**Hand-over after the visit: telepresence robot that carries a tablet**

The customer lends robots to schools, so that pupils who are ill at home can join lessons. It runs the fleet, carries the robots from school to school and repairs them in its own workshop. It wants 2,000 a year.

The robot carries an ordinary tablet, which runs the call and sends drive and tilt commands by Bluetooth.

- **Tablet:** 215 x 150 x 9 mm, upright, up to 0.6 kg. The USB-C port is in the middle of the lower edge, 3 to 5 mm from the back. It must charge on the robot.
- **View:** camera at least 800 mm above the floor at any tilt. The caller tilts the screen 25 degrees up and down.
- **Size in use:** up to 1,000 mm high, on a floor area of 350 x 250 mm.
- **Packed for the car, tablet on:** up to 600 x 250 mm and 500 mm high. One person packs it daily without tools, and nothing may drop on fingers.
- **Mass:** 6.5 kg at most, with tablet.
- **Driving:** 0.65 m/s on level floors, access ramps of 1 in 12, carpet edges of 3 mm. Indoors only.
- **Safety:** it stops by itself before stairs, forwards and backwards, and must not fall over when it is switched off.
- **Rough use:** children lean on the tablet's lower edge with 55 N and twist the screen with 2 N m. No cable may show on the neck.
- **Energy:** a 10 hour day at a mean 8 W, then recharged within 7 hours from the customer's 19 V, 3 A adapters (5.5 x 2.1 mm plug) or unattended on a charging station, which is a separate job.
- **Repair:** technicians change battery and wheels with hand tools.

## Design

**What the brief asks in numbers**

I size the drives at the full 6.5 kg. Distances run from the axle, heights from the floor.

- Ramp start in reverse, at 1.5 m/s²: 6.5 x (0.81 + 1.5) + 1.3 N of rolling drag = 16.3 N. On two 114 mm wheels that is 0.47 N m each.
- Day's energy: 8 W x 10 h / 0.88 for the converters = 91 Wh.
- Tilt, 30 degrees down: 0.6 kg x 9.81 x 54 mm = 0.32 N m, plus about 0.05 for the holder.
- Neck held level: about 3.7 N m at the fold, of which the tablet gives 0.6 x 9.81 x 0.385 = 2.3.

**Standing, folding and energy: the options**

| Choice | Taken | Rejected, and why |
|---|---|---|
| Stance | two driven wheels and a castor | two balancing wheels fall when switched off |
| Getting smaller | neck hinged halfway | a two-stage telescope needs tubes of about 330 mm, so the tablet's top stays at about 630 mm |
| Holding the fold | friction plus a latch | a latch alone lets 3.7 N m drop on fingers |
| Battery | LiFePO4, 128 Wh, 1.2 kg | lead-acid at half depth needs 182 Wh, about 5 kg at 35 Wh/kg |
| Tilt | standard servo, 0.66 N m rated, 2 N m stalled | tilting by hand leaves the caller without control |

**Keeping a tall, light machine upright**

The castor touches the floor 152 mm ahead of the axle. The neck's foot stands over the castor, and the lower tube leans back 28 degrees. That brings the tablet's lower edge to 77 mm ahead of the axle, so 55 N on its middle falls between castor and wheels. On a corner, with the screen tilted fully up, it tips the robot sideways with 55 N x 41 mm = 2.3 N m, against 58 N x 57 mm = 3.3 from the robot's weight.

Battery and a 6 mm steel chassis plate lie low. With a 0.4 kg tablet I estimate the centre of mass 46 mm ahead of the axle and 176 mm high. The nose then lifts at 9.81 x 46 / 176 = 2.6 m/s², or at about 2.35 with the heaviest tablet, so the controller ramps the drives at 1.5. Starts forward and stops in reverse pull the nose up, and a ramp of 1 in 12 adds 0.81 to them, so they must be ramped at 1.0, which isn't in the model yet. Three runners under the tail, 13 mm above the floor, catch a backward rock.

**Drive and stairs**

Each 37 mm gear motor gives 0.5 N m rated and 1.0 peak, against the 0.47 needed. A brass coupling carries the wheel on the 6 mm shaft.

Two rangers see the floor 260 mm ahead of the castor. From 0.73 m/s, 60 ms of delay and braking at 1.5 m/s² take 44 + 178 = 222 mm. If either ranger loses the floor, speed drops to 0.4 m/s. The nose's edge sensor looks 120 mm ahead, and stopping takes 61. Four more edge sensors watch the tyres' tracks, ahead and behind. Reverse is kept to 0.15 m/s and stops in 3 + 11 = 14 mm; the rear sensors look 88 mm behind the axle.

**A fold that neither drops nor wobbles**

The lower half of the hinge is a fork and the upper a tongue. Two phenolic washers, 25 x 15 mm, grip the fork's left cheek. Three disc springs in series press them with 930 N. Torque is 930 x 2 faces x 0.3 x 10.2 mm = 5.7 N m, against 3.7. The springs follow wear, and the cheek is squeezed, not bent.

Open, the tongue stands on a stop, and a sprung steel bolt with a 15 degree wedge draws it there without play. Folded, two flats meet after 120 degrees.

The right side turns on a hollow brass sleeve, through which the cable passes on the pivot's axis. The sleeve's leading end is knurled, so that it keeps its grip when the nylon swells with damp.

**Head and tablet**

The servo turns one arm of a steel U; the other arm runs on a pin in an acetal bush. Magnets hold a steel plate on the tablet's back, between low rails, and a jaw carries the weight. The USB-C plug hangs on a slack lead and carries no load.

**Pieces at 2,000 a year**

This volume pays for moulds, but not for press tools for the sheet parts.

| Pieces | Material | Process and what it asks |
|---|---|---|
| Tray, cover, hubs, caps, head shells, trims, latch slide | ABS | moulded; draft, even walls (2.5 mm for the base's skin, 2 in the head) |
| Holder, jaw | PC-ABS | moulded |
| Neck foot, hinge fork, hinge tongue | PA6-GF30 | moulded with slides |
| Window, light guide, side strips | PC | moulded |
| Tyres | TPE | moulded over the hubs |
| Sensor hoods | TPE; ABS for the rangers | moulded black |
| Neck tubes, 46 x 30 x 1.5 | aluminium 6063-T6 | one extrusion, sawn, drilled and anodised |
| Chassis, motor brackets, neck bracket | mild steel S235 | laser cut, brackets bent, zinc plated |
| Strap, servo frame, tilt bracket, tablet plate, pressure plate | steel DC01 | laser cut, bent where needed, zinc plated |
| Latch bolt | steel C45 | laser cut, tempered, ground, zinc plated |
| Latch spring | spring steel | coiled from wire |
| Couplings, pivot sleeve, dock contacts | brass C360 | turned |
| Pivot bolt | steel 11SMnPb30 | turned, flats milled |
| Tilt pin; tilt bush | stainless 303; acetal | turned |
| Friction washers | phenolic laminate | laser cut |
| Pads, cable grips | foam, rubber | die-cut |
| Circuit boards | FR4 | made and populated outside |

Motors, servo, castor, battery, rangers, switch, charging socket, magnets, disc springs and fasteners are bought.

**Power and the hidden cable**

A 5 A fuse sits on the battery's strap. The main switch cuts all drives through a transistor. The socket and the dock contacts each have their own diode, so the bare contacts are never live. The charger gives 1.94 A: 10 Ah / 1.94 = 5.2 h, plus a short taper.

Six wires run through the lower tube, the hinge and the upper tube to the head. A plug pair just above the neck's foot parts them. Two slit rubber grips hold the cable on either side of the hinge.

**Assembly and repair**

1. Fit window, sensors, castor and sockets to the tray, then the chassis.
2. Fit battery, motors, neck bracket with foot, and main board.
3. Fit couplings and wheels, then the cover.
4. Build the hinge on the bench, thread the cable, then add tubes and head.
5. Join the neck's plugs, lower the neck into its foot and fit three screws. The tablet goes on last.

A wheel comes off with its cap and one screw, the castor with four screws from below. For the battery, the neck (three screws and the plug pair), the cover (six, and two plugs) and the strap (two) come off.

**Verdict on each target**

| Target | Result |
|---|---|
| Tablet 0.6 kg, charged on board | met; the jaw's plug suits ports 3 to 5 mm from the back |
| Camera 800 mm | met: 849 mm at its lowest, 30 degrees down |
| Tilt 25 degrees | met: 30 each way |
| In use 1,000 high, 350 x 250 | met: 909 at the worst tilt, 318 x 221 |
| Folded 600 x 250 x 500 | met: about 540 x 221 x 422 at the worst tilt |
| Folds without tools, no drop | neck met by calculation; friction to be tested. Folded, the tablet hangs face down on its four magnets; their hold isn't shown and must be tried with 0.6 kg |
| 6.5 kg | estimated 5.9 with the heaviest tablet; to be weighed |
| 0.65 m/s | 0.73 where both rangers can read the floor; missed elsewhere, at 0.4; to be tested on the schools' floors. For 0.65 everywhere the three forward edge sensors must look over 13 + 141 = 154 mm ahead, where dark floors may return too little light |
| Ramp 1 in 12 | torque met; with the heaviest tablet an uphill start at 1.5 would only just keep the castor down, at 0.81 + 1.5 = 2.31 m/s² against 2.35, so starts forward and stops in reverse must be ramped at 1.0: 0.81 + 1.0 = 1.81; to be tested uphill with 0.6 kg |
| 3 mm edges | the castor needs about 15 N and the drives give 17.5 rated; to be tested |
| Stops at stairs | distances met by calculation; to be tested on dark and bright floors |
| Stands when off | met: with the heaviest tablet the centre of mass is 47 mm ahead of the axle, and a ramp of 1 in 12 takes 197 / 12 = 16 of that |
| 55 N on the lower edge | missed until the tilt has its clutch: tilted fully up, this puts 4.4 N m on a servo that stalls at 2. Strength then to be tested; as it is, the servo gives way and the tablet nods. With the screen upright the hinge sees 55 x 67 mm = 3.7 N m, under its friction; tilted fully up it is 55 x 101 mm = 5.6 N m, and with the neck's own weight the latch must help |
| 2 N m twist | to be tested; this is the servo's stall torque, so the clutch must slip first |
| No cable on the neck | met: all six wires run inside |
| 10 h at 8 W | met new: 91 of 128 Wh |
| Recharge in 7 h | about 5.6 h by calculation; to be tested |
| Hand-tool repair | met: 11 screws to the battery, one to a wheel |
| Commands by Bluetooth | open: the model names no radio, so the main board needs one |

**What I accept, and what stays open**

- With the screen upright, about 36 N on the lower edge overcomes the servo and the tablet nods; tilted fully up, about 23 N does. At 30 degrees down the load's line passes through the tilt axis, so it goes no further. Tilted fully up, 55 N brings 55 x 80 mm = 4.4 N m, so a clutch between servo and steel U must slip below the servo's 2 N m and above the tablet's 0.37; the tablet then nods sooner, and the servo must afterwards drive it down onto the head's stop, until the clutch slips, to find its angle again.
- The 28 mm castor roller won't climb a 10 mm sill: that takes about 65 N, and the drives peak at 35.
- The battery lies under neck and cover. That keeps mass low but makes its change the longest job.
- Forcing the folded neck against its stop while holding the base can yield the lower tube's mouth, from an estimated 54 N. A hand can push harder, so this stays open: the fork's 35 mm spigot must be longer or the tube's 1.5 mm wall thicker.
- The charger's transistor and diode run warmest on the main board and need measuring on the first boards.
- The dock contacts are rigid, so the charging station must bring the spring.

**Still to be done**

The model that follows has none of these yet. All but the last change its parts, and all hold up its release.

1. Build in the clutch, load the tablet's edge with 55 N and check that the servo finds its angle again.
2. Re-aim the edge sensors and try them on dark floors.
3. Strengthen the joint between fork and lower tube.
4. Choose the Bluetooth radio and try it with the tablet.
5. Set the ramp of 1.0 for starts forward and stops in reverse.

design.py (build123d, millimetres) builds the pieces and their assembly, and ends with product, the parts list, where each made piece names the folder of its shop programs. Its other words: bodies: what moves as one, the first standing still; joins: how the copies of a body hold; joints: a tree, each at 0 in the pose drawn; after: joints that move first; holds_by: the pair that keeps a setting, or hand, or load; stops: copies that meet at the end of a range; rolls: how it runs on the floor; springs: their two ends; order: each copy with the way it comes from, and how far; show: about six seconds of the product at work; along: threaded on before the wire is fixed; yearly: how many are made in a year; spec: the ratings, loads, sizes and flows of such a product; drives: what moves each axis; tools: tool points with their payload; harnesses: wires and cables with their ends, holds and runs, cut to length. Part 1 of 3:

FILE: design.py
"""Folding-neck telepresence robot. It faces -x; the origin lies on the floor under the middle of the axle."""
import functools
import math
from itertools import accumulate

from build123d import *


# ---- Base skin
WALL = 2.5
DRAFT, PIN_DRAFT = 1, 0.55
# Half the plan from nose to tail: (x, y) on the seam, at shoulder height and at keel height.
PLAN = [((-229, 0), (-216, 0), (-213, 0)), ((-226, 19), (-214, 17), (-211, 16)), ((-216, 40), (-206, 35), (-203, 32)),
        ((-202, 55), (-194, 48), (-191, 44)), ((-168, 74), (-164, 67), (-163, 61)), ((-120, 94), (-118, 88), (-117, 82)),
        ((-62, 107), (-62, 103), (-62, 98)), ((0, 110), (0, 107), (0, 101)), ((54, 108), (52, 104), (52, 98)),
        ((76, 98), (71, 93), (71, 88)), ((86, 70), (80, 67), (79, 64)), ((88, 35), (85, 34), (80, 32)), ((89, 0), (87, 0), (81, 0))]
SHOULDER_Z, KEEL_Z = 90, 25
SEAM = [(-300, 64), (-204, 64), (-172, 50), (-62, 57), (62, 65), (160, 65)]  # (x, z) of the line between tray and cover
SEAM_GAP = 0.3
LAP_IN, LAP_T, LAP_H, LAP_PLAY, SILL = 2.2, 1.2, 1.8, 0.2, 2  # the tongue on the tray's rim, and the window's rebate
BELLY = [(-240, 31), (-140, 22), (-10, 22), (25, 15), (100, 15)]  # (x, z) of the underside
TAIL_Z = BELLY[-1][1]
# The cover's shoulders: x, height on the centre line, fall at 100 from it.
ROOF = [(-236, 81, 20), (-200, 97, 26), (-165, 112, 34), (-125, 128, 41), (-85, 145, 47), (-50, 158, 51),
        (-18, 164, 50), (14, 160, 47), (44, 147, 43), (70, 128, 40), (96, 100, 38)]
DECK_X, DECK_Z, DECK_SLOPE = -216, 89.5, 20  # the flat that rises from the nose
NOSE_LEAN = 31  # the flat on the nose
CREASE_AT, CREASE_BEARING, CREASE_H = (-29, 40, 150), 141, 1.2  # the line that runs from each fin down to the wheel
TROUGH_X, TROUGH_HALF, TROUGH_Z = -88, 26, 122
TRIM_TOP = [(-86, 136.5), (-17, 160), (44, 149.5), (47, 147)]
TRIM_FOOT = [(-86, 132.5), (-19, 153), (47, 144.5)]
TRIM_Y, TRIM_W, TRIM_PEGS, TRIM_PEG_D = 33, 4, (-70, -36, 4), 2.4
STRIP_X, STRIP_H, STRIP_POINT = (-164, -78), 3, 6
WINDOW_X, WINDOW_Z, WINDOW_SWEEP = -206, 51, 8
NOTCH_X, NOTCH_HALF = -198, 12
LAMP_X, LAMP_Y, LAMP_D, LAMP_PLAY = -199, (-12, -4, 4, 12), 2.5, 0.2
SWITCH_AT, SWITCH_D = 119, 12  # along the deck

# ---- Wheels and castor
WHEEL_R, TYRE_W, TYRE_Y = 57, 25, 85
RING_R, CAP_R, RIM_R = 47, 32.5, 50.5
ARCH_R, ARCH_WALL, ARCH_Y, ARCH_OUT = 58.5, 2, 83.8, 109
FENDER_T, FENDER_BLEND, FENDER_LIP = 2.2, 15, 2  # the rim round each wheel, its blend into the cover, and how far it stands out of the tray
HUB_WEB = 18  # from the tyre's inner face
HOOKS = [(x, y) for x in (-22, 22) for y in (-10, 10)]
HEX_AF, COUPLING_L, GRUB_AT = 12, 19, 5  # 12 mm wheel hexagon
CASTOR_X, CASTOR_TRAIL, CASTOR_R, CASTOR_H, POCKET_R = -162, 10, 14, 36, 27
CASTOR_HOLES = [(x, y) for x in (-15, 15) for y in (-12.5, 12.5)]

# ---- Inside the base
CHASSIS_Z, CHASSIS_T, BRACKET_T, LIGHT_T = 26, 6, 3, 1.5
CHASSIS_TOP = CHASSIS_Z + CHASSIS_T
CHASSIS_PLAN = [(-153, 50), (-109, 50), (-109, 72), (-20, 72), (-14, 78), (38, 78), (38, 58), (58, 51), (70, 51), (70, 37), (47, 37)]
CHASSIS_SCREWS = [(x, s * y) for x, y in ((-98, 60), (-26, 60), (38, 21)) for s in (-1, 1)]
PILLARS = [(x, s * y, z) for x, y, z in ((-163, 45, 86), (-74, 85, 94), (46.5, 66, 100)) for s in (-1, 1)]
MOTOR_Y, MOTOR_OFF, MOTOR_D, MOTOR_L, MOTOR_PCD = 74, 7, 37, 55, 31  # 37 mm gear motor
SHAFT_D, SHAFT_FLAT, SHAFT_L = 6, 2.5, 21
COUPLING_BORE = MOTOR_Y + SHAFT_L - (TYRE_Y + HUB_WEB - COUPLING_L)  # its flat floor seats on the shaft's end and so places the wheel
MOTOR_HOLES = [(MOTOR_OFF + MOTOR_PCD / 2 * math.cos(math.radians(a)), MOTOR_PCD / 2 * math.sin(math.radians(a))) for a in (60, 120, 240, 300)]
MOTOR_FOOT = [(-12, 68), (-12, 56), (24, 26), (45, 26), (49, 39), (56, 43), (56, 50), (36, 57), (36, 68)]
MOTOR_FEET, MOTOR_PINS, DOWEL_D, DOWEL_L = [(30.5, 60), (30.5, 33)], [(30.5, 67.5), (41, 31)], 3, 10
BATTERY, BATTERY_X, PAD_T = (94, 151, 65), -62, 4  # 12.8 V 10 Ah lithium iron phosphate pack on its side
PAD_GAP = 2.7  # the strap squeezes each pad by a third
BATTERY_Z = CHASSIS_TOP + PAD_GAP
TAB_Y, TAB_Z, TAB_W = 50, (14, 51), 6.3  # the battery's F2 tabs
STRAP_W, STRAP_FOOT, STRAP_ARM, STRAP_TAB = 44, 58, 48, 18
CRADLE_X, CRADLE_Z = (-102, -90, -45, -27), 50  # ribs that stop the battery sideways
STRAP_TOP = BATTERY_Z + BATTERY[2] + PAD_GAP + LIGHT_T
LANES, LANE_PITCH, CLIP_D, CLIP_Z = {"neck": -14, "nose": 11, "minus": 19}, 50, 3, 2.7  # leads along the strap
FUSE_X, FUSE_Y = -68, 38
CHEEK_Y, BRACKET_FOOT = 32, (-152, -115)
BRACKET_SCREWS = [(x, s * 44.5) for x in (-146, -121) for s in (-1, 1)]
PCB_T = 1.6
MAIN_BOARD, MAIN_X, STANDOFF_L = (76, 104), 32, 50
STANDOFFS = [(x, y) for x in (33, 64) for y in (-44, 44)] + [(MOTOR_OFF, 0)]  # the fifth stands between the motors, by the front sockets
BUMPER_PLACES = [Location((-209, 0, 60.5), (0, 0, 90)), Location((67, 0, 29), (0, 0, -90))]
BUMPER_HOLES, BUMPER_FRONT, HOOD_HALF, HOOD_H, HOOD_SQUEEZE = [(-20, -7.5), (20, -7.5)], 9, 21, 9, 0.2
EYES = [(-16, -4.5, 5), (0, -2, 3.8), (16, -4.5, 5)]  # x, z and size of receiver, emitter and receiver under a bumper board
# The edge sensors look down and outward. They see the floor 120 ahead of the castor, and in each tyre's track both ahead of it and behind it.
EDGE_AIM, EDGE_PITCH, EDGE_ROOF = 60, 10, 27
EDGE_SITES = [Location((-199.5, 0, 42), (0, 0, 180))] + [Location((x, s * y, z), (0, 0, s * bearing)) for x, y, z, bearing in ((-126, 62, 28, 110), (65, 71, 21, 50)) for s in (-1, 1)]
# Two rangers look out through the window. They see the floor 260 ahead of the castor, and 130 to each side, beyond the tyres' tracks.
RANGER, RANGER_LENSES, RANGER_SOCKET = (18.9, 8, 5.2), 9, (6, 2.9, 4.2)
RANGER_X, RANGER_Y, RANGER_Z, RANGER_BEARING, RANGER_DIP = -204.5, 36.5, 57, 25, 14
RANGER_WALL, RANGER_LEDGE = 1.3, 0.5
RANGER_KEYS = [(-8.3, 6.8, 58.6), (8.3, 3.2, 59.4)]  # across, ahead and top of the two lugs on which a ranger's hood hangs
LAMP_BOARD_X, LAMP_BOARD_Z, LAMP_PITCH = -200, 84, 42
SKID, SKID_Y, SKID_W = [(14, 18), (28, 13), (74, 13), (77, 16), (26, 16)], (-45, 0, 45), 3  # runners that clear a 12.7 sill and catch a rock of 10 degrees
CONTACTS, LUG_Z, LUG_T = [(55, -30.5), (55, 30.5)], TAIL_Z + WALL + 2.4, 0.8  # each ring terminal lies between two nuts
JACK_Z, AXLE_HOLE = 50, 16  # the hole clears the coupling's corners by 1

# ---- Neck
FOLD_X, FOLD_Z, TUBE_OFF = -10, 403, 5
LOWER_LEAN, UPPER_LEAN = 28, 3
FOLD_RANGE = 120  # forward, until 35 degrees are left between the tubes
TUBE_W, TUBE_D, TUBE_FLAT, TUBE_BEVEL = 46, 30, 16, (3.5, 2.5)
TUBE_WALL, SPIGOT_L, SPIGOT_PLAY, SPIGOT_WALL, LAND_W, RIB_W, BACK_SCREW_IN = 1.5, 35, 0.2, 2, 8, 1.1, 28
KNUCKLE_L, MOUTH_AT, UPPER_L, SCREW_IN = 42, 302, 287, 12
SOCKET_L, FOOT_L, FOOT_WALL, FOOT_HEEL, FOOT_SCREW_IN = 38, 55, 2.4, 25, 9
FOOT_FLARE, FOOT_EDGE = 3, 1
LOWER_L = MOUTH_AT + SOCKET_L - KNUCKLE_L
FOOT_HOLES = [(x, y) for x in (-9, 18) for y in (-19, 19)]
BARREL_R, BARREL_L, GAP_HALF, CAP_L, STEM_FROM = 15.5, 60, 10, 4, 9
FLAT_X, FLAT_TOP, FLAT_END = -6, 28.5, 35  # the flat on the tongue's front, which is the folded stop
LIP_W, LIP_X, LIP_Z, LIP_H, RECESS_X, CATCH_TRAVEL = 26, -11, -25.2, 3.6, -8.3, 3  # the latch's thumb slide
TONGUE_HALF, CHEEK_T, RING_T, CUP_Y, CUP_D = 9.6, 4, 2, -4.5, 22
WASHER_D, WASHER_ID, WASHER_T, PRESSURE_T = 25, 15, 1, 2
PIVOT_D, PIVOT_FLATS, PIVOT_AF, PIVOT_HEAD, PIVOT_Y, PIVOT_L = 12, 9, 17, 3, -6.5, 21.6
SLEEVE_D, SLEEVE_ID, SLEEVE_Y, SEAT_D = 24, 21, 4.6, 23.2
CATCH_T, CATCH_W, CATCH_TIP, CATCH_END, CATCH_FLOOR, CATCH_PEG = 2.7, 12, -13, -34, -41, (6, 3)
CATCH_SHEET, CATCH_PLAY = 3, 0.2  # the sheet that the bolt is ground from, and its play in the fork
# The bolt's wedge is 2.5 deep in the notch and can go 0.8 further. It draws the tongue onto the open stop with parts from 0.2 loose to 0.4 tight.
WEDGE_ANGLE, WEDGE_ROOT, WEDGE_SIDE, WEDGE_SPARE, NOTCH_PLAY = 15, -16.6, 3, 0.8, 0.5  # self-locking from a friction of 0.14
COIL_D, COIL_WIRE, COIL_L, COIL_ROOM = 3, 0.35, 9, 3.4  # the catch's spring, and the width of its room in fork and bolt
CAP_T, HOOK_R, HOOK_AT, HOOK_HOLE = 1.5, 12.75, 7.4, 3.5  # the caps' hooks
BORE_R, MOUTH_Y = BARREL_R - 2.5, BARREL_L / 2 - CAP_L
GRIP_T, GRIP_HOLE, GRIP_SLIT, GRIP_AT = 3, 3.2, 1.2, 74

# ---- Head
HEAD_WALL, HEAD_EDGE, HEAD_SEAM_Z, HEAD_SEAM_SLOPE = 2, 4, 39.5, 4
# The housing's facets about its seam: a point, and the bearing and elevation of the normal. Each is mirrored in y.
FACETS = [((0, 30, 0), 90, 4), ((0, 30, 0), 90, -2), ((14, 30, 0), 45, 6), ((14, 30, 0), 45, -3), ((28, 0, 0), 0, 8), ((28, 0, 0), 0, -3),
          ((-68.5, 0, 0), 180, 10), ((-68.5, 0, 0), 180, -5.5), ((0, 0, 20), 0, 90), ((-11, 0, 20), 0, 78), ((-35, 29, 20), 110, 35),
          ((-13, 0, -26.5), 0, -80), ((-13, 0, -26.5), 0, -72), ((-18, 0, -31), 0, -86), ((14, 29, -13), 45, -45), ((28, 0, -14), 0, -50),
          ((-64, 0, 16), 180, 45), ((-66, 0, -30), 180, -45)]
# The narrower spine that stands out of it as a crown and a chin.
SPINE = [((0, 21, 20), 90, 35), ((0, 0, 27), 0, 90), ((7, 0, 20), 0, 48), ((-56, 0, 20), 180, 45), ((0, 25, 0), 90, 3), ((0, 25, 0), 90, -1),
         ((-62, 0, 0), 180, -5.5), ((12, 0, 0), 0, 0), ((-18, 0, -33), 0, -86), ((-8, 0, -31), 0, -45)]
HEAD_FRONT_SCREWS = [(-59.5, y, 47) for y in (-16.5, 7.5)]
HEAD_REAR_SCREWS = [(20, y, 37) for y in (-7, 7)]
TILT_X, TILT_Z, TILT_RANGE = -45, 31, 30
ARM_Y, ARM_H, ARM_L = 23.5, 20, 33.5
SLOT_W, SLOT_END = 4, -54.3  # the arms' slots, whose lower ends stop the head 2 degrees past its range
SERVO, SERVO_AXIS, SERVO_EARS, SERVO_DOWN, HORN_TOP, HORN_PCD = (40.4, 20, 36.7), 10.1, 54.5, 26.7, 16.6, 14  # standard servo
SERVO_MID = SERVO[0] / 2 - SERVO_AXIS
SERVO_HOLES = [(SERVO_MID + x, y) for x in (-24.75, 24.75) for y in (-5, 5)]
EAR_Y = HORN_TOP - ARM_Y
FRAME_Z, FRAME_Y, FRAME_SCREWS = 13.5, 21.9, [(-47, 2), (-36.5, 12.5), (-26, 2)]
HEAD_BOARD, HEAD_BOARD_AT, HEAD_BOARD_PITCH, CLINCH_D, CLINCH_L = (24, 27), (3.5, 37.5), 14, 4.2, 6
PIN_D, PIN_L, BUSH_D = 6, 3.5, 8
TABLET, TABLET_DROP, SCREEN = (215, 150, 9), 80, (176, 130)
HOLDER_W, HOLDER_TOP, HOLDER_T, HOLDER_HEEL, FACING_T = 62, 95, 8, 6, 0.5
PLATE_L, PLATE_W, PLATE_T, PLATE_X, NEST_PLAY = 116, 48, 1, 20, 0.3
PLATE_Z = HOLDER_T + FACING_T - PLATE_T
HOLDER_SCREWS = [(x, y) for x in (-5, 5) for y in (-15, 15)]
MAGNETS = [(PLATE_X + x, y) for x in (-48, 48) for y in (-15, 15)]
JAW_SCREWS = [(-TABLET_DROP + 8, y) for y in (-14, 14)]
JAW = [(0, -8.5, 17, 31.5), (-3, -8.3, 16.8, 30), (-13, -4, 4, 19)]  # height, back, front, half width
JAW_SEAM, PLUG_WAY = 4, 30
PLUG_AT, PLUG_T, LEAD_AT, LEAD_Y, TIE_AT, TIE_EYE = 12.5, 2.2, 15, -1, -14, (-26, 46)
USB_TONGUE = (6.7, 0.7)  # USB-C

# ---- Frames
DECK = Location((DECK_X, 0, DECK_Z), (0, -DECK_SLOPE, 0))
NOSE = Location((PLAN[0][0][0] - 0.1, 0, SEAM[0][1]), (0, NOSE_LEAN - 90, 0))
EDGE_SEAT = Rot(0, -EDGE_AIM, 0) * Rot(0, 0, -90)
EDGE_PLACES = [site * EDGE_SEAT for site in EDGE_SITES]
RANGER_SITES = [Location((RANGER_X, s * RANGER_Y, RANGER_Z), (0, 0, 180 - s * RANGER_BEARING)) for s in (-1, 1)]
RANGER_PLACES = [site * Rot(0, 90 + RANGER_DIP, 0) * Rot(0, 0, 90) for site in RANGER_SITES]  # y up, z along the beam
LOWER = Location((FOLD_X, 0, FOLD_Z), (0, LOWER_LEAN, 0))
UPPER = Location((FOLD_X, 0, FOLD_Z), (0, UPPER_LEAN, 0))
FOOT = LOWER * Pos(TUBE_OFF, 0, -MOUTH_AT)
OPEN, FOLDED = Rot(0, LOWER_LEAN - UPPER_LEAN, 0), Rot(0, UPPER_LEAN - LOWER_LEAN - FOLD_RANGE, 0)  # the fork from the open tongue; the folded tongue from the fork
HEAD = UPPER * Pos(TUBE_OFF, 0, KNUCKLE_L + UPPER_L)
HEAD_SEAM = Location((0, 0, HEAD_SEAM_Z), (0, HEAD_SEAM_SLOPE, 0))
TILT = Pos((HEAD * Pos(TILT_X, 0, TILT_Z)).position)
HOLDER = TILT * Location((-ARM_L, 0, 0), (0, -90, 0))  # x up, z toward the screen
ON = (Align.CENTER, Align.CENTER, Align.MIN)
UNDER = (Align.CENTER, Align.CENTER, Align.MAX)


# ---- Shared shapes
def tan(degrees):
    return math.tan(math.radians(degrees))


def height_on(line, x):
    """The height of a broken line of (x, z) at x."""
    (x0, z0), (x1, z1) = next((pair for pair in zip(line, line[1:]) if x <= pair[1][0]), line[-2:])
    return z0 + (z1 - z0) * (x - x0) / (x1 - x0)


def facing(at, way):
    """A place whose z points along way."""
    return Plane(at, x_dir=(0, 1, 0) if abs(Vector(way).X) > 0.5 else (1, 0, 0), z_dir=way).location


def cone(at, d, length, draft=DRAFT, way=(0, 0, 1)):
    """A boss or core pin that is d across at its start and widens by its draft."""
    plane = Plane(facing(at, Vector(way) * math.copysign(1, length)))
    if not draft:
        return Solid.make_cylinder(d / 2, abs(length), plane)
    return Solid.make_cone(d / 2, d / 2 + abs(length) * tan(draft), abs(length), plane)


def slab(points, y0, y1):
    """A side profile of (x, z), from y0 to y1."""
    return Solid.extrude(Face(Wire.make_polygon([(x, y0, z) for x, z in points])), (0, y1 - y0, 0))


def pad(x0, x1, y0, y1, z0, z1, draft=DRAFT, corner=0):
    """A block that has its full size at z0 and narrows by its draft toward z1."""
    with BuildPart() as block:
        with BuildSketch(Plane.XY.offset(z0)):
            with Locations(((x0 + x1) / 2, (y0 + y1) / 2)):
                Rectangle(abs(x1 - x0), abs(y1 - y0))
            if corner:
                fillet(vertices(), corner)
        extrude(amount=z1 - z0, taper=draft)
    return block.part


# ---- Skin of the base
def plan_wire(level, z, inset):
    """The outline at height z of an upright wall on the seam (level 0), the cover's flank (1) or the tray's (2), inset inside the skin."""
    rows = PLAN + [tuple((x, -y) for x, y in row) for row in PLAN[-2:0:-1]]
    seam = [Vector(*row[0]) for row in rows]
    run = [0, *accumulate((b - a).length for a, b in zip(seam, seam[1:] + seam[:1]))]
    line = Edge.make_spline(seam, periodic=True, parameters=run)
    points = []
    for row, spot in zip(rows, seam):
        start = spot + Vector(0, 0, height_on(SEAM, spot.X))
        rule = Vector(*row[level], KEEL_Z if level == 2 else SHOULDER_Z) - start
        inward = line.tangent_at(spot).cross(Vector(0, 0, 1))
        points.append(start + rule * ((z - start.Z) / rule.Z) + inward * inset * math.hypot(1, rule.dot(inward) / rule.Z))
    whole = Edge.make_spline(points, periodic=True, parameters=run)
    points, run = points * 2, run + [run[-1] + s for s in run[1:]]
    joints = [4, 7, 10, 14, 17, 20, 28]  # stations where the skin's panels meet
    return Wire([Edge.make_spline(points[a:b + 1], [whole.tangent_at(points[k]) for k in (a, b)], parameters=run[a:b + 1]) for a, b in zip(joints, joints[1:])])


def roof_wire(k, inset):
    """Section k through the cover's shoulders."""
    def z_at(row, y):
        return row[1] - row[2] * (math.hypot(y, 50) - 50) / (math.hypot(100, 50) - 50)
    row, before, after = ROOF[k], ROOF[max(k - 1, 0)], ROOF[min(k + 1, len(ROOF) - 1)]
    points = []
    for y in range(-120, 121, 24):
        along, across = (z_at(after, y) - z_at(before, y)) / (after[0] - before[0]), z_at(row, y + 0.5) - z_at(row, y - 0.5)
        points.append(Vector(row[0], y, z_at(row, y) - inset * math.hypot(1, along, across)))
    corners = [points[-1], Vector(row[0], 120, 20), Vector(row[0], -120, 20), points[0]]
    return Wire([Edge.make_spline(points, parameters=list(range(len(points)))), *(Edge.make_line(a, b) for a, b in zip(corners, corners[1:]))])


def shoulders(inset):
    """All that lies under the cover's shoulders, which step up behind the two creases."""
    roof = Solid.make_loft([roof_wire(k, inset) for k in range(len(ROOF))])
    x, y, z = CREASE_AT
    rear = roof.moved(Pos(0, 0, CREASE_H)) & pad(-80, 94, -115, 115, 40, 200, 0)
    for s in (-1, 1):
        rear = rear.split(Plane((x, s * y, z), z_dir=Vector(1, 0, 0.3).rotate(Axis.Z, s * CREASE_BEARING)).offset(-inset), Keep.BOTTOM)
    return roof + rear


def below_seam(lift=0.0):
    with BuildPart() as below:
        with BuildSketch(Plane.XZ):
            Polygon((SEAM[0][0], -60), (SEAM[-1][0], -60), *[(x, z + lift) for x, z in SEAM[::-1]], align=None)
            fillet([v for v in vertices() if round(v.X) in (SEAM[1][0], SEAM[2][0])], 30)
        extrude(amount=200, both=True)
    return below.part


def arch(side, radius, y0, y1):
    """The room over a wheel: round above the axle, opening downward and leaning in at both ends by the draft."""
    spring = (radius * math.cos(math.radians(DRAFT)), WHEEL_R + radius * math.sin(math.radians(DRAFT)))
    foot, top = spring[0] + spring[1] * tan(DRAFT), 2.2 * WHEEL_R
    lean = WHEEL_R * tan(0.6)
    with BuildPart() as room:
        with BuildSketch(Plane.XZ):
            with BuildLine():
                ThreePointArc(spring, (0, WHEEL_R + radius), (-spring[0], spring[1]))
                Polyline((-spring[0], spring[1]), (-foot, 0), (foot, 0), spring)
            make_face()
        extrude(amount=250, both=True)
        with BuildSketch(Plane.YZ):
            Polygon(*[(side * y, z) for y, z in ((y0 - 2 * lean, -1), (y1 + lean, -1), (y1 - lean, top), (y0, top))][::side], align=None)
        extrude(amount=100, both=True, mode=Mode.INTERSECT)
    return room.part


@functools.cache
def cover_body(inset):
    """The cover as one solid, inset inside its skin; it runs on below the seam."""
    ledge = [(x, height_on(TRIM_FOOT, x) - inset) for x in (TROUGH_X + 1.5 - inset, TRIM_FOOT[1][0], 100)]
    with BuildPart() as body:
        top = plan_wire(1, 132, inset)
        add(Solid.make_loft([plan_wire(1, 44 - inset, inset), top, top.moved(Pos(0, 0, 50))], ruled=True))
        add(shoulders(inset), mode=Mode.INTERSECT)
        for flat in (DECK, NOSE):
            split(bisect_by=Plane(flat).offset(-inset), keep=Keep.BOTTOM)
        half = TROUGH_HALF + inset + 3
        add(pad(TROUGH_X - inset - 2, 130, -half, half, 180, TROUGH_Z - inset, 3), mode=Mode.SUBTRACT)
        half = TRIM_Y + TRIM_W / 2 + inset + 1
        rebate = slab([*ledge, (100, 180), (ledge[0][0] - 2, 180)], -60, 60) & pad(-120, 120, -half, half, 175, 120)
        add(rebate, mode=Mode.SUBTRACT)
    return body.part


@functools.cache
def hull(inset):
    """The tray's flanks, inset inside the skin; they run on above the seam."""
    return Solid.make_loft([plan_wire(2, 8, inset), plan_wire(2, 124 + inset, inset)], ruled=True)


def rim(inset, lift, draft=0):
    """All that lies inset inside the seam's plan, up to lift above the seam."""
    lean = 25 * tan(draft)
    return Solid.make_loft([plan_wire(0, 35, inset + lean), plan_wire(0, 85, inset - lean)], ruled=True) & below_seam(lift)


def lap():
    """The tongue that enters the cover's rebate."""
    return (rim(LAP_IN, LAP_H) & hull(1)) - rim(LAP_IN + LAP_T, 2 * LAP_H, DRAFT)


def edge_pocket(inset):
    """An edge sensor's pocket in the underside. A rib parts the lamp from the receiver and takes the board's screw."""
    half = EDGE_PITCH / 2 + 3 + inset * ARCH_WALL / WALL
    with BuildPart() as pocket:
        add(pad(-0.8 - inset, 30, -half, half, -9, 12))
        split(bisect_by=Plane(EDGE_SEAT).offset(inset - WALL), keep=Keep.BOTTOM)
        split(bisect_by=Plane(Location((EDGE_SEAT * Pos(0, 2.8, -WALL)).position, (0, EDGE_ROOF, 0))).offset(inset), keep=Keep.BOTTOM)
        if not inset:
            add(pad(-25, 35, -2.3, 2.3, 12, -10), mode=Mode.SUBTRACT)
    return pocket.part


BUMPER_SCREWS = [place * Pos(x, y, 0) for place in BUMPER_PLACES for x, y in BUMPER_HOLES]


def pillar_wells(inset):
    """The wells through which the cover's screws go in."""
    return [cone((x, y, z - WALL + inset), 7 + 2 * inset * ARCH_WALL / WALL, -z, 0.6) for x, y, z in PILLARS]


@functools.cache
def tray_body(inset):
    """The tray as one solid with every pocket of its underside, inset inside its skin."""
    thin = inset * ARCH_WALL / WALL
    with BuildPart() as body:
        add(hull(inset))
        add(slab([*[(x, z + inset) for x, z in BELLY], (BELLY[-1][0], 0), (BELLY[0][0], 0)], -150, 150), mode=Mode.SUBTRACT)
        add([arch(side, ARCH_R + thin, ARCH_Y - thin, 150) for side in (-1, 1)], mode=Mode.SUBTRACT)
        add(cone((CASTOR_X, 0, CASTOR_H + inset), 2 * (POCKET_R + inset), -30, 2), mode=Mode.SUBTRACT)
        add(pad(-250, NOTCH_X + inset, -NOTCH_HALF - inset, NOTCH_HALF + inset, 20, CASTOR_H + inset, 2), mode=Mode.SUBTRACT)
        add(pillar_wells(inset), mode=Mode.SUBTRACT)
        add([cone((x, y, CHASSIS_Z - WALL + inset), 9 + 2 * thin, -20, 2) for x, y in CHASSIS_SCREWS], mode=Mode.SUBTRACT)
        add([cone(place.position + (0, 0, inset - HOOD_H), 3 + 2 * thin, -30, 0.6) for place in BUMPER_SCREWS], mode=Mode.SUBTRACT)
        with Locations(*EDGE_SITES):
            add(edge_pocket(inset), mode=Mode.SUBTRACT)
    return body.part


def roof_height(x, y):
    """The height of the cover's inner face."""
    return max(hit[0].Z for hit in cover_body(WALL).find_intersection_points(Axis((x, y, 0), (0, 0, 1))))


def foot_opening():
    """The plan of the neck foot where it passes the deck, with its play."""
    deck = Plane(DECK).offset(-WALL)

    def on_deck(x, y):
        spot = deck.intersect(Axis(FOOT * Pos(x, y, 0)))
        return spot.X, spot.Y
    flat, bevel, crown = neck_corners(-FOOT_WALL - 1)
    heel = (FOOT * Pos(FOOT_HEEL, 0, 0)).position.X + 0.5
    with BuildSketch() as opening:
        with BuildLine():
            half = [on_deck(-crown - 0.3, bevel[1] - 5), on_deck(-bevel[0] - FOOT_FLARE, bevel[1]), on_deck(-flat[0] - FOOT_FLARE, flat[1]), (heel, flat[1])]
            Polyline(*[(x, -y) for x, y in half], *half[::-1], close=True)
        make_face()
        fillet(vertices().group_by(Axis.X)[-1], 5)
    return opening.sketch


LAMP_SCREWS = [(LAMP_BOARD_X, s * LAMP_PITCH / 2, LAMP_BOARD_Z + PCB_T) for s in (-1, 1)]
SWITCH = DECK * Pos(SWITCH_AT, 0, 0)
FENDER_R = ARCH_R + ARCH_WALL + 0.4


def fender_blend(side, inset):
    """The hollow sweep from the rim over a wheel into the cover's flank and shoulder, inset inside its skin."""
    sections, start = [], FENDER_R + FENDER_T - 0.3 - inset
    for angle in range(0, 196, 15):
        spoke = Vector(1, 0, 0).rotate(Axis.Y, -min(angle, 188))
        inner, rim, outer = (Vector(0, 0, WHEEL_R) + spoke * radius for radius in (start - 4, start, start + FENDER_BLEND))
        skin = max(hit[0].Y for hit in cover_body(inset).find_intersection_points(Axis(outer, (0, 1, 0))))
        a, b, c, d = (spot + Vector(0, side * y, 0) for spot, y in ((rim, ARCH_OUT - 1 - inset), (outer, skin - 0.5), (outer, skin - 8), (inner, skin - 8)))
        sag = (b - a).cross(spoke.cross(Vector(0, 1, 0))) * (0.03 * side)
        sections.append(Wire([Edge.make_three_point_arc(a, (a + b) / 2 + sag, b), *(Edge.make_line(*ends) for ends in ((b, c), (c, d), (d, a)))]))
    return Solid.make_loft(sections)


def make_cover(drilled=True):
    with BuildPart() as cover:
        add(cover_body(0))
        add([arch(side, FENDER_R + FENDER_T, 72, ARCH_OUT) for side in (-1, 1)])
        add([fender_blend(side, 0) for side in (-1, 1)])
        add(below_seam(SEAM_GAP), mode=Mode.SUBTRACT)
        add(cover_body(WALL), mode=Mode.SUBTRACT)
        add([fender_blend(side, WALL) for side in (-1, 1)], mode=Mode.SUBTRACT)
        add(rim(LAP_IN - LAP_PLAY, LAP_H + LAP_PLAY), mode=Mode.SUBTRACT)
        add([arch(side, FENDER_R, ARCH_Y - 4, 150) for side in (-1, 1)], mode=Mode.SUBTRACT)
        for spots, boss_d, pilot in ((PILLARS, 6.2, 2.3), (LAMP_SCREWS, 5, 1.7)):  # screw bosses
            for x, y, z in spots:
                add(cone((x, y, z), boss_d, 40) & cover_body(WALL / 2))
                add(cone((x, y, z), pilot, roof_height(x, y) - z - 0.5, -PIN_DRAFT), mode=Mode.SUBTRACT)
        extrude(foot_opening(), amount=140, dir=(0, 0, 1), mode=Mode.SUBTRACT)
        with Locations(*[(LAMP_X, y, LAMP_BOARD_Z) for y in LAMP_Y]):
            Cylinder(LAMP_D / 2, 20, align=ON, mode=Mode.SUBTRACT)
        with Locations(*[(x, s * TRIM_Y, height_on(TRIM_FOOT, x)) for x in TRIM_PEGS for s in (-1, 1)]):
            Cylinder(TRIM_PEG_D / 2 + 0.1, 10, mode=Mode.SUBTRACT)
        if drilled:
            with Locations(SWITCH):
                Cylinder(SWITCH_D / 2 + 0.1, 10, mode=Mode.SUBTRACT)
    return cover.part


TAIL_LINE = [(KEEL_Z, PLAN[-1][2][0]), (SEAM[-1][1], PLAN[-1][0][0])]
JACK = facing((height_on(TAIL_LINE, JACK_Z), 0, JACK_Z), (1, 0, height_on(TAIL_LINE, 0) - height_on(TAIL_LINE, 1)))


def window_room(play):
    foot, z, end = WINDOW_X + 0.4 * play, WINDOW_Z - play, WINDOW_X + WINDOW_SWEEP + play
    return slab([(-250, z), (foot, z), (end, z + end - foot), (end + 0.3, 75), (-250, 75)], -90, 90)


def window_seat():
    """The window's opening, and the rebate inside it in which the window's flange is bonded."""
    return window_room(0) + (window_room(SILL) & hull(0.55 * WALL))


def strip_room(play):
    """The rebates in the tray's rim for both side strips."""
    front, back = STRIP_X[0] - play, STRIP_X[1] + play
    return slab([(x, height_on(SEAM, x) + z) for x, z in ((front, -STRIP_H - play), (back - STRIP_POINT, -STRIP_H - play), (back, -0.8 - play),
                                                          (back + 0.1, 2), (front - 0.2, 2))], -130, 130)


def fender_lips():
    """The cover's rims run on down the tray, ahead of each wheel and behind it."""
    lips = []
    for side in (-1, 1):
        for end in (-1, 1):
            x = end * (FENDER_R + FENDER_T)
            lip = pad(end * (ARCH_R + 1), x, side * (ARCH_Y + 6), side * 120, 70, height_on(BELLY, x) + 0.5, 0.6)
            lips.append((lip & hull(-FENDER_LIP) & below_seam()) - hull(WALL / 2))
    return lips


def make_tray(drilled=True):
    with BuildPart() as tray:
        add(below_seam())
        add([arch(side, ARCH_R + ARCH_WALL, ARCH_Y - 6, ARCH_OUT - 2.5) for side in (-1, 1)])
        add(pillar_wells(WALL + 0.5))
        add(tray_body(0), mode=Mode.INTERSECT)
        add(tray_body(WALL), mode=Mode.SUBTRACT)
        add(lap() - [arch(side, ARCH_R + 1, ARCH_Y, 150) for side in (-1, 1)])
        add(fender_lips())
        add(window_seat(), mode=Mode.SUBTRACT)
        add(strip_room(0) - rim(LAP_IN + 0.1, 5), mode=Mode.SUBTRACT)
        for s in (-1, 1):
            add([pad(x - 1.1, x + 1.1, s * (BATTERY[1] / 2 + 0.3), s * 115, 20, CRADLE_Z, 0.55) & tray_body(WALL / 2) for x in CRADLE_X])
        add([slab(SKID, y - SKID_W / 2, y + SKID_W / 2) for y in SKID_Y])
        for x, y in CASTOR_HOLES:  # castor bosses
            add(cone((CASTOR_X + x, y, CASTOR_H + 10), 6.4, -9))
            add(cone((CASTOR_X + x, y, CASTOR_H), 2.3, 10, 0), mode=Mode.SUBTRACT)
        for place in BUMPER_SCREWS:  # sensor bosses
            add(cone(place.position, 5, 2 - HOOD_H))
            add(cone(place.position, 1.7, -7, 0), mode=Mode.SUBTRACT)
        with Locations(*PILLARS, *[(x, y, TAIL_Z + WALL) for x, y in CONTACTS]):
            Cylinder(1.65, 8, mode=Mode.SUBTRACT)
        with Locations(*[(x, y, CHASSIS_Z) for x, y in CHASSIS_SCREWS]):
            Cylinder(2.25, 8, mode=Mode.SUBTRACT)
        for place, d, depth in tray_side_holes() if drilled else []:
            with Locations(place):
                Cylinder(d / 2, depth, align=UNDER, mode=Mode.SUBTRACT)
    return tray.part


def tray_side_holes():
    """Place, size and depth of the holes for the axles, the rear obstacle sensor, the edge sensors and the charging socket."""
    axles = [(facing((0, s * (ARCH_Y + 0.5), WHEEL_R), (0, s, 0)), AXLE_HOLE, 8) for s in (-1, 1)]
    eyes = [(BUMPER_PLACES[1] * facing((x, 16, z), (0, 1, 0)), round(d + 1), 9) for x, z, d in EYES]
    edges = [(place * facing((x, 0, -WALL - 1), (0, 0, -1)), 4.2, 6) for place in EDGE_PLACES for x, _ in pair(EDGE_PITCH)] + [(place, 1.7, 7) for place in EDGE_PLACES]
    return [*axles, *eyes, *edges, (JACK * Pos(0, 0, 1), 8.2, 8)]


def sensor_hood(place):
    """A soft black block that shuts emitter and receivers in cells of their own and is pressed on the skin."""
    with BuildPart() as hood:
        add(pad(-HOOD_HALF, HOOD_HALF, -3, 25, PCB_T, -HOOD_H, corner=1))
        add(pad(-30, 30, -10, BUMPER_FRONT + 0.1, 0, 5, 0), mode=Mode.SUBTRACT)
        add(hull(WALL - HOOD_SQUEEZE).moved(place.inverse()), mode=Mode.INTERSECT)
        add([pad(x - d / 2 - 1.2, x + d / 2 + 1.2, -1.6, 7.2 if x else BUMPER_FRONT + 0.1, 0, z - d / 2 - 0.8, corner=0.5) for x, z, d in EYES], mode=Mode.SUBTRACT)
        add([cone((x, 5, z), d - 0.6, 25, 5, (0, 1, 0)) for x, z, d in EYES], mode=Mode.SUBTRACT)
        add([pad(s * 5, s * 10.5, -1, 8, 0, 2 - HOOD_H, corner=1) for s in (-1, 1)], mode=Mode.SUBTRACT)  # coring
    return hood.part


def make_nose_hood():
    return sensor_hood(BUMPER_PLACES[0])


def make_tail_hood():
    return sensor_hood(BUMPER_PLACES[1])


def make_left_ranger_hood():
    """Aims a ranger, and parts its lamp from its receiver all the way to the window."""
    x, y, depth = RANGER[0] / 2 + 0.05, RANGER[1] / 2 + 0.05, RANGER[2]
    with BuildPart() as hood:
        add(pad(-x - RANGER_WALL, x + RANGER_WALL, -y - RANGER_WALL, y + RANGER_WALL, -depth, 15, PIN_DRAFT, 1))
        add(hull(WALL).moved(RANGER_PLACES[0].inverse()), mode=Mode.INTERSECT)
        add(pad(-x, x, -y, y, 0, -depth, -PIN_DRAFT), mode=Mode.SUBTRACT)
        add([pad(s * RANGER_WALL / 2, s * (x - RANGER_LEDGE), RANGER_LEDGE - y, y - RANGER_LEDGE, 0, 15, -PIN_DRAFT) for s in (-1, 1)], mode=Mode.SUBTRACT)
    return hood.part


def make_right_ranger_hood():
    with BuildPart() as hood:
        mirror(make_left_ranger_hood(), about=Plane.YZ)
    return hood.part


def make_sensor_window():
    with BuildPart() as window:
        add(hull(0))
        add(below_seam(), mode=Mode.INTERSECT)
        add(hull(WALL), mode=Mode.SUBTRACT)
        add(lap())
        add(window_seat(), mode=Mode.INTERSECT)
        for site, s in zip(RANGER_SITES, (1, -1)):
            add([(site * pad(ahead, 15, s * across - 0.6, s * across + 0.6, top - RANGER_Z - 4, top - RANGER_Z)) & hull(WALL / 2) for across, ahead, top in RANGER_KEYS])
    return window.part


def make_right_side_strip():
    with BuildPart() as strip:
        add(rim(0.1, 0) & strip_room(0))
        add(rim(LAP_IN - 0.05, 5), mode=Mode.SUBTRACT)
        split(bisect_by=Plane.XZ, keep=Keep.BOTTOM)
    return strip.part


def make_side_strip():
    with BuildPart() as strip:
        mirror(make_right_side_strip(), about=Plane.XZ)
    return strip.part


def make_fin_trim():
    with BuildPart() as trim:
        with BuildSketch(Plane.XZ):
            Polygon(*TRIM_FOOT, *TRIM_TOP[::-1], align=None)
            fillet(vertices().sort_by(Axis.Y)[-1], 8)
        extrude(amount=TRIM_W / 2, both=True)
        chamfer(trim.edges().group_by(Axis.Y)[0] + trim.edges().group_by(Axis.Y)[-1], 0.6)
        with Locations(*[(x, 0, height_on(TRIM_FOOT, x) + 1) for x in TRIM_PEGS]):
            Cylinder(TRIM_PEG_D / 2, 5, align=UNDER)
    return trim.part


GUIDE_Z = LAMP_BOARD_Z + 5


def make_light_guide():
    with BuildPart() as guide:
        with Locations(*[(LAMP_X, y, GUIDE_Z) for y in LAMP_Y]):
            Cylinder((LAMP_D - LAMP_PLAY) / 2, 12, align=ON)
        split(bisect_by=Plane(DECK), keep=Keep.BOTTOM)
        bar = pad(LAMP_X - 2, LAMP_X + 2, LAMP_Y[0] - 3, LAMP_Y[-1] + 3, GUIDE_Z, GUIDE_Z + 8)
        add(bar.split(Plane(DECK).offset(-WALL), Keep.BOTTOM))
    return guide.part


# ---- Wheels: z runs outward from the tyre's inner face
def hub_outline():
    """The hub's outside, from the rim's inner edge to the white ring."""
    return [(RIM_R + 0.3, 2.5), (RIM_R, TYRE_W - 3), (RING_R, TYRE_W - 3), (RING_R - 0.1, TYRE_W)]


def make_wheel_hub():
    web_top = HUB_WEB + WALL
    with BuildPart() as hub:
        with BuildSketch(Plane.XZ):
            Polygon((RIM_R - 2, 2.5), *hub_outline(), (CAP_R + 0.4, TYRE_W), (CAP_R + 0.2, web_top), (0, web_top), (0, 8), (8.8, 8), (9, HUB_WEB),
                    (CAP_R + 2.6, HUB_WEB), (CAP_R + 2.8, TYRE_W - WALL), (RING_R - 2.6, TYRE_W - WALL), (RING_R - 2.4, TYRE_W - 5.5), (RIM_R - 2.3, TYRE_W - 5.5), align=None)
        revolve(axis=Axis.Z)
        rib = pad(8, RIM_R - 1, -0.8, 0.8, HUB_WEB + 1, 9, 0.6)
        root = pad(CAP_R + 1.5, RIM_R - 1, -0.83, 0.83, TYRE_W - 4, HUB_WEB + 1, 0.6) + pad(CAP_R + 1.5, RING_R - 1, -0.86, 0.86, TYRE_W - 1, TYRE_W - 4, 0.6)
        with PolarLocations(0, 6):
            add([rib, root])
        with BuildSketch(Plane.XY.offset(8)):
            RegularPolygon(HEX_AF / 2 + 0.15, 6, major_radius=False)
        extrude(amount=HUB_WEB - 8, taper=0.6, mode=Mode.SUBTRACT)
        Cylinder(2.25, TYRE_W, align=ON, mode=Mode.SUBTRACT)
        with Locations(*[(x - math.copysign(1.4, x), y, HUB_WEB) for x, y in HOOKS]):  # windows for the cap's hooks
            Box(3, 6, WALL, align=ON, mode=Mode.SUBTRACT)
    return hub.part


def make_tyre():
    with BuildPart() as tyre:
        with BuildSketch(Plane.XZ):
            Polygon((RIM_R - 1.5, 0), (WHEEL_R - 0.3, 0), (WHEEL_R, TYRE_W / 2), (WHEEL_R - 0.3, TYRE_W), *hub_outline()[::-1], (RIM_R - 1.6, 2.5), align=None)
            fillet(vertices().group_by(Axis.X)[-2], 4)
        revolve(axis=Axis.Z)
    return tyre.part


CAP_UNDER = TYRE_W - 1.5

def make_wheel_cap():
    web_top, hook = HUB_WEB + WALL, HOOKS[-1][0]
    with BuildPart() as cap:
        with BuildSketch(Plane.XZ):
            Polygon((0, CAP_UNDER), (CAP_R - 1.7, CAP_UNDER), (CAP_R - 1.5, web_top), (CAP_R, web_top), (CAP_R - 0.1, TYRE_W + 0.3), (0, TYRE_W + 0.3), align=None)
            fillet(vertices().group_by(Axis.Y)[-1].sort_by(Axis.X)[-1], 1)
        revolve(axis=Axis.Z)
        for x, y in HOOKS:  # snap hooks whose 45 degree ramps let go when the cap is prised
            barb = [(-1.3, CAP_UNDER + 0.5), (-1.1, HUB_WEB - 2.5), (-0.1, HUB_WEB - 2.5), (0.55, HUB_WEB - 0.8), (0.55, HUB_WEB - 0.45), (0, HUB_WEB + 0.1), (0, CAP_UNDER + 0.5)]
            add(slab([(math.copysign(hook + dx, x), z) for dx, z in barb], y - 3, y + 3) & pad(x - 4, x + 4, y - 2.6, y + 2.6, TYRE_W, 10))
            with Locations((math.copysign(hook + 7, x), y, CAP_UNDER)):
                Box(10, 7, 5, align=UNDER, mode=Mode.SUBTRACT)
    return cap.part


GRUB = facing((0, 0, GRUB_AT), (0, -1, 0))


def make_coupling():
    with BuildPart() as coupling:
        with BuildSketch():
            RegularPolygon(HEX_AF / 2, 6, major_radius=False)
        extrude(amount=COUPLING_L)
        with BuildSketch(Plane.XZ):
            Polygon((SHAFT_D / 2 + 0.4, 0), (5.8, 0), (7.3, 1.5), (7.3, COUPLING_L - 1.5), (5.8, COUPLING_L), (2, COUPLING_L),
                    (2, COUPLING_BORE), (SHAFT_D / 2, COUPLING_BORE), (SHAFT_D / 2, 0.4), align=None)
        revolve(axis=Axis.Z, mode=Mode.INTERSECT)
        with Locations(GRUB):
            Cylinder(1.5, HEX_AF, align=ON, mode=Mode.SUBTRACT)
    return coupling.part


# ---- Neck
def neck_corners(inset):
    """A quarter of the tube's section: the end of the side flat, the end of the bevel, and the crown's x."""
    return ((TUBE_FLAT / 2 - 0.32 * inset, TUBE_W / 2 - inset),
            (TUBE_FLAT / 2 + TUBE_BEVEL[0] - 0.84 * inset, TUBE_W / 2 - TUBE_BEVEL[1] - 0.63 * inset), TUBE_D / 2 - inset)


def neck_section(inset, z=0, x=0, heel=None):
    """The tube's section: crowned front and back, bevels and flat sides. With heel, the back is square at that x."""
    (fx, fy), (bx, by), crown = neck_corners(inset)
    with BuildSketch(Plane((x, 0, z))) as section:
        with BuildLine():
            ThreePointArc((-bx, by), (-crown, 0), (-bx, -by))
            if heel:
                Polyline((-bx, -by), (-fx, -fy), (heel, -fy), (heel, fy), (-fx, fy), (-bx, by))
            else:
                Polyline((-bx, -by), (-fx, -fy), (fx, -fy), (bx, -by))
                ThreePointArc((bx, -by), (crown, 0), (bx, by))
                Polyline((bx, by), (fx, fy), (-fx, fy), (-bx, by))
        make_face()
        if heel:
            fillet(vertices().group_by(Axis.X)[-1], 6)
    return section.sketch


def neck_taper(inset, z0, z1, draft, x=0):
    """A length of the tube's section, inset at z0, that narrows by draft toward z1."""
    ends = neck_section(inset, z0, x), neck_section(inset + abs(z1 - z0) * tan(draft), z1, x)
    return Solid.make_loft([end.wire() for end in ends], ruled=True)


def lands(z0, z1, x=0, ribbed=False):
    """A cross through the tube's flats and crowns. There a spigot or socket has no play and no draft, on a land or on two crush ribs."""
    def cross(half, draft):
        return pad(x - half, x + half, -30, 30, z0, z1, draft) + pad(x - 30, x + 30, -half, half, z0, z1, draft)
    return cross(LAND_W / 2, PIN_DRAFT) - cross(LAND_W / 2 - RIB_W, -PIN_DRAFT) if ribbed else cross(LAND_W / 2, 0)


def spigot_lands(z0, z1, x=0, ribbed=False):
    """The four lands on which a tube is driven over a spigot, with their lead-in at z1."""
    lead = math.copysign(3, z1 - z0)
    sections = neck_section(TUBE_WALL, z0, x), neck_section(TUBE_WALL, z1 - lead, x), neck_section(TUBE_WALL + 0.9, z1, x)
    return Solid.make_loft([section.wire() for section in sections], ruled=True) & lands(z0, z1, x, ribbed)


def side_screws(z, inset=0.0, x=0):
    """Places on both sides of a tube that face outward."""
    return [facing((x, s * (TUBE_W / 2 - inset), z), (0, s, 0)) for s in (-1, 1)]


def tube_screws(z, inset=0.0, x=0):
    return side_screws(z, inset, x) + [facing((x + inset - TUBE_D / 2, 0, z), (-1, 0, 0))]


def head_screws(top, inset=0.0):
    """The third lies lower down at the back, so that the head can't nod about the other two."""
    return side_screws(top - SCREW_IN, inset) + [facing((TUBE_D / 2 - inset, 0, top - BACK_SCREW_IN), (1, 0, 0))]


SPIGOT = TUBE_WALL + SPIGOT_PLAY
LOWER_TUBE_HOLES = [(tube_screws(SOCKET_L - FOOT_SCREW_IN), CLINCH_D), (tube_screws(LOWER_L - SCREW_IN), 3.4)]
UPPER_TUBE_HOLES = [(tube_screws(SCREW_IN), 3.4), (head_screws(UPPER_L), 3.4)]


def neck_tube(length, holes):
    with BuildPart() as tube:
        extrude(neck_section(0), amount=length, dir=(0, 0, 1))
        extrude(neck_section(TUBE_WALL), amount=length, dir=(0, 0, 1), mode=Mode.SUBTRACT)
        for places, d in holes:
            with Locations(*places):
                Cylinder(d / 2, 6, mode=Mode.SUBTRACT)
    return tube.part


def make_lower_tube():
    return neck_tube(LOWER_L, LOWER_TUBE_HOLES)


def make_upper_tube():
    return neck_tube(UPPER_L, UPPER_TUBE_HOLES)


FOOT_SCREWS = tube_screws(-FOOT_SCREW_IN, -2)


def foot_socket():
    return neck_taper(-0.5, 0, -SOCKET_L, 0.55) - (lands(-SOCKET_L - 1, 1, ribbed=True) - neck_taper(0, 2, -SOCKET_L - 2, 0))


def foot_recess():
    return pad(-3.75, 3.75, -3.75, 3.75, 0, 60, 0) + cone((0, 0, 0), 3.4, -3, 0)


def make_neck_foot():
    with BuildPart() as foot:
        spread = FOOT_L * tan(0.6)
        loft([neck_section(-FOOT_WALL, heel=FOOT_HEEL), neck_section(-FOOT_WALL - spread, -FOOT_L, -FOOT_FLARE, FOOT_HEEL + spread + FOOT_FLARE)], ruled=True)
        fillet(foot.edges().group_by(Axis.Z)[-1], FOOT_EDGE)
        split(bisect_by=Plane((-TUBE_D / 2 - FOOT_WALL - 0.3, 0, 0), z_dir=(1, 0, -tan(0.6))))  # the flat on its front
        add(foot_socket(), mode=Mode.SUBTRACT)
        add(neck_taper(-0.9, 0, -2, 30), mode=Mode.SUBTRACT)
        floor = -SOCKET_L - 3
        add(pad(-14.5, FOOT_HEEL - 2.2, -14.5, 14.5, -FOOT_L, floor, corner=2), mode=Mode.SUBTRACT)  # coring
        add([pad(-4.5, 13.5, -23, 23, -FOOT_L, floor, corner=2), pad(-15.8, -13.4, -19, 19, -FOOT_L, floor)], mode=Mode.SUBTRACT)
        add(pad(12, FOOT_HEEL - 2.5, -14.2, 14.2, floor, -3, 0.6, 1.5) - neck_taper(-2.5, 0, floor - 1, PIN_DRAFT), mode=Mode.SUBTRACT)
        add(pad(-7, 7, -12, 12, floor, -SOCKET_L, corner=3), mode=Mode.SUBTRACT)  # cable way
        for x, y in FOOT_HOLES:  # seats of the M4 inserts, cored on behind them
            add(cone((x, y, -FOOT_L), 5.02, (floor if x < 0 else -3) + FOOT_L, -0.55), mode=Mode.SUBTRACT)
        with Locations(*FOOT_SCREWS):
            add(foot_recess(), mode=Mode.SUBTRACT)
    return foot.part


def drum(radius, half, draft):
    """A barrel about y that narrows from its middle by draft."""
    return cone((0, 0, 0), 2 * radius, half, -draft, (0, 1, 0)) + cone((0, 0, 0), 2 * radius, -half, -draft, (0, 1, 0))


def fold_relief(way, inset=0.0):
    """What is taken off the front of a hinge half: the two flats that meet when the neck is folded."""
    if way < 0:
        return FOLDED * slab([(FLAT_X - inset, 0), (30, 0), (30, 60), (FLAT_X - inset, 60)], -40, 40)
    flat, crown = FLAT_X + inset, TUBE_OFF - TUBE_D / 2 - 0.2 + inset
    return slab([(flat + inset / 8, 0), (flat, FLAT_TOP), (crown, FLAT_END), (-30, FLAT_END), (-30, 0)], -40, 40)


def knuckle_inserts(way):
    return tube_screws(way * (KNUCKLE_L + SCREW_IN), SPIGOT, x=TUBE_OFF)


def knuckle_room(way):
    """The hollow of a hinge half, with a rib for each insert and, in the fork, the catch's housing."""
    end = way * (KNUCKLE_L + SPIGOT_L)
    with BuildPart() as room:
        add(neck_taper(SPIGOT + SPIGOT_WALL, end, way * (STEM_FROM + 5), 0.55, TUBE_OFF))
        walls = [(s * (TONGUE_HALF - 2.4), s * BARREL_L) for s in (-1, 1)] if way > 0 else [(-GAP_HALF - RING_T, GAP_HALF + RING_T)]
        add([bore(y0, y1, 2 * BARREL_R + 6, 0) for y0, y1 in walls], mode=Mode.SUBTRACT)
        Cylinder(BORE_R + 2, BARREL_L, rotation=(90, 0, 0), mode=Mode.SUBTRACT)
        add(fold_relief(way, 2.3), mode=Mode.SUBTRACT)
        if way < 0:
            add(pad(-20, CATCH_T / 2 + 2.6, -CATCH_W / 2 - 2.4, CATCH_W / 2 + 2.4, 0, CATCH_FLOOR - 2, 0.55), mode=Mode.SUBTRACT)
        for x, y, _ in (place.position for place in knuckle_inserts(way)):
            add(pad(x - 4.2, x + 4.2, y - 4.2, y + 4.2, way * BORE_R, end + way, 0.55, 1.5), mode=Mode.SUBTRACT)
    return room.part


def knuckle_stem(way):
    """The stem and spigot of a hinge half, which runs up (1) or down (-1) from the pivot."""
    end = way * (KNUCKLE_L + SPIGOT_L)
    with BuildPart() as stem:
        extrude(neck_section(0, way * STEM_FROM, TUBE_OFF), amount=KNUCKLE_L - STEM_FROM, dir=(0, 0, way))
        add(fold_relief(way), mode=Mode.SUBTRACT)
        for s in (-1, 1):  # draft on the shoulders
            split(bisect_by=Plane((0, s * GAP_HALF * (way < 0), way * STEM_FROM), z_dir=(0, -s * tan(DRAFT), way)))
        extrude(neck_section(SPIGOT, way * KNUCKLE_L, TUBE_OFF), amount=SPIGOT_L - 1, dir=(0, 0, way))
        add(neck_taper(SPIGOT, end - way, end, 30, TUBE_OFF))
        add(spigot_lands(way * KNUCKLE_L, end, TUBE_OFF))
        add(knuckle_room(way), mode=Mode.SUBTRACT)
        with Locations(*knuckle_inserts(way)):
            Cylinder(2, 12, mode=Mode.SUBTRACT)
    return stem.part


def bore(y0, y1, d, draft=0.6):
    """A bore on the pivot's axis that is d across at its floor y0 and opens toward y1."""
    return cone((0, y0, 0), d, y1 - y0, draft, (0, 1, 0))


HOOK_HOLES = [Pos(0, s * (MOUTH_Y - HOOK_AT), BARREL_R) for s in (-1, 1)]
PEG_Z, APRON_END = LIP_Z - LIP_H / 2, LIP_Z - LIP_H - CATCH_TRAVEL
RECESS_TOP, RECESS_END = LIP_Z + WEDGE_SPARE + 0.1, APRON_END - CATCH_TRAVEL


def fork_gap():
    """The tongue's room between the cheeks, and the catch's pocket under it."""
    radius = BARREL_R + 0.6
    with BuildPart() as gap:
        Cylinder(radius, 2 * GAP_HALF, rotation=(90, 0, 0))
        with Locations((0, 0, -STEM_FROM)):
            Box(50, 2 * GAP_HALF, 70, align=ON)
        front, back, half = -CATCH_T / 2 - CATCH_PLAY, CATCH_T / 2 + 0.02, CATCH_W / 2 + CATCH_PLAY
        guide = [(front, CATCH_FLOOR), (back, CATCH_FLOOR), (back, WEDGE_ROOT), (back + 0.6, -BARREL_R), (front - 0.6, -BARREL_R), (front, WEDGE_ROOT)]
        add(slab(guide, -GAP_HALF, GAP_HALF) & pad(-5, 5, -half, half, CATCH_FLOOR, 0, -0.55))  # parallel grooves with a lead-in for the bolt's edges
        add(pad(-COIL_ROOM / 2, COIL_ROOM / 2, -4.2, 4.2, CATCH_FLOOR, 0, -0.55))
        add([pad(-4.8, 0, s * 1.4, s * 4.2, CATCH_FLOOR, 0, -0.55) for s in (-1, 1)])  # coring
    return gap.part


def peg_slot():
    return slab([(0, PEG_Z + WEDGE_SPARE + 1.6), (-60, PEG_Z + WEDGE_SPARE + 2.2), (-60, PEG_Z - CATCH_TRAVEL - 2.2), (0, PEG_Z - CATCH_TRAVEL - 1.6)],
                -CATCH_PEG[0] / 2 - 0.25, CATCH_PEG[0] / 2 + 0.25)


# The neck cable comes up into the right barrel, runs along the pivot's axis through the sleeve, and leaves by the tongue's cup.
# Both windows lie in sight while that barrel's cap is off.
def fork_cable_way():
    return pad(-1, 10.5, GAP_HALF + RING_T + 0.1, 16.5, -22, -4, 0.55)


def tongue_cable_way():
    return pad(-3, 9, CUP_Y + 1.2, SLEEVE_Y - 0.6, 22, 3, 0.55)


def make_hinge_fork(drilled=True):
    with BuildPart() as fork:
        add(knuckle_stem(-1))
        add(slab([(RECESS_X, RECESS_TOP), (-20, RECESS_TOP), (-20, RECESS_END), (RECESS_X, RECESS_END)], -30, 30), mode=Mode.SUBTRACT)
        groove = neck_section(-1, APRON_END, TUBE_OFF) - neck_section(0.3, APRON_END, TUBE_OFF)
        extrude(groove, amount=0.5, dir=(0, 0, 1), mode=Mode.SUBTRACT)
        add(drum(BARREL_R + 0.15, MOUTH_Y, 0.6))
        add([fork_gap(), peg_slot(), fork_cable_way()], mode=Mode.SUBTRACT)
        for mouth, floor in ((-MOUTH_Y, -GAP_HALF - CHEEK_T), (MOUTH_Y, GAP_HALF + RING_T)):
            add(bore(mouth, floor, 2 * BORE_R, -0.6), mode=Mode.SUBTRACT)
        add([bore(0, -MOUTH_Y, PIVOT_D + 0.12, 0), bore(0, MOUTH_Y, SLEEVE_D + 0.3, 0)], mode=Mode.SUBTRACT)
        if drilled:
            with Locations(*HOOK_HOLES):  # under the tongue's shoulders
                Cylinder(HOOK_HOLE / 2, BARREL_R + BORE_R + 1, align=UNDER, mode=Mode.SUBTRACT)
    return fork.part


def on_wedge(z):
    """The point at height z on the bolt's sloping front, with the latch shut."""
    return (z - WEDGE_ROOT) * tan(WEDGE_ANGLE) - CATCH_T / 2, z


def catch_notch():
    """Its front flank lies on the bolt's wedge. The back flank stands clear and flares."""
    floor, back = CATCH_TIP + WEDGE_SPARE, CATCH_T / 2 + NOTCH_PLAY
    blind, mouth = WEDGE_SIDE + NOTCH_PLAY, back + (floor - WEDGE_ROOT) * tan(WEDGE_ANGLE)
    ends = []
    for y in (blind, -GAP_HALF):
        draft = (WEDGE_SIDE - y) * tan(0.6)
        flanks = [(mouth + draft, WEDGE_ROOT), (back + draft, floor + draft), *[(x - draft, z) for x, z in map(on_wedge, (floor + draft, WEDGE_ROOT))]]
        ends.append(Wire.make_polygon([(x, y, z) for x, z in flanks]))
    return OPEN * Solid.make_loft(ends, ruled=True)
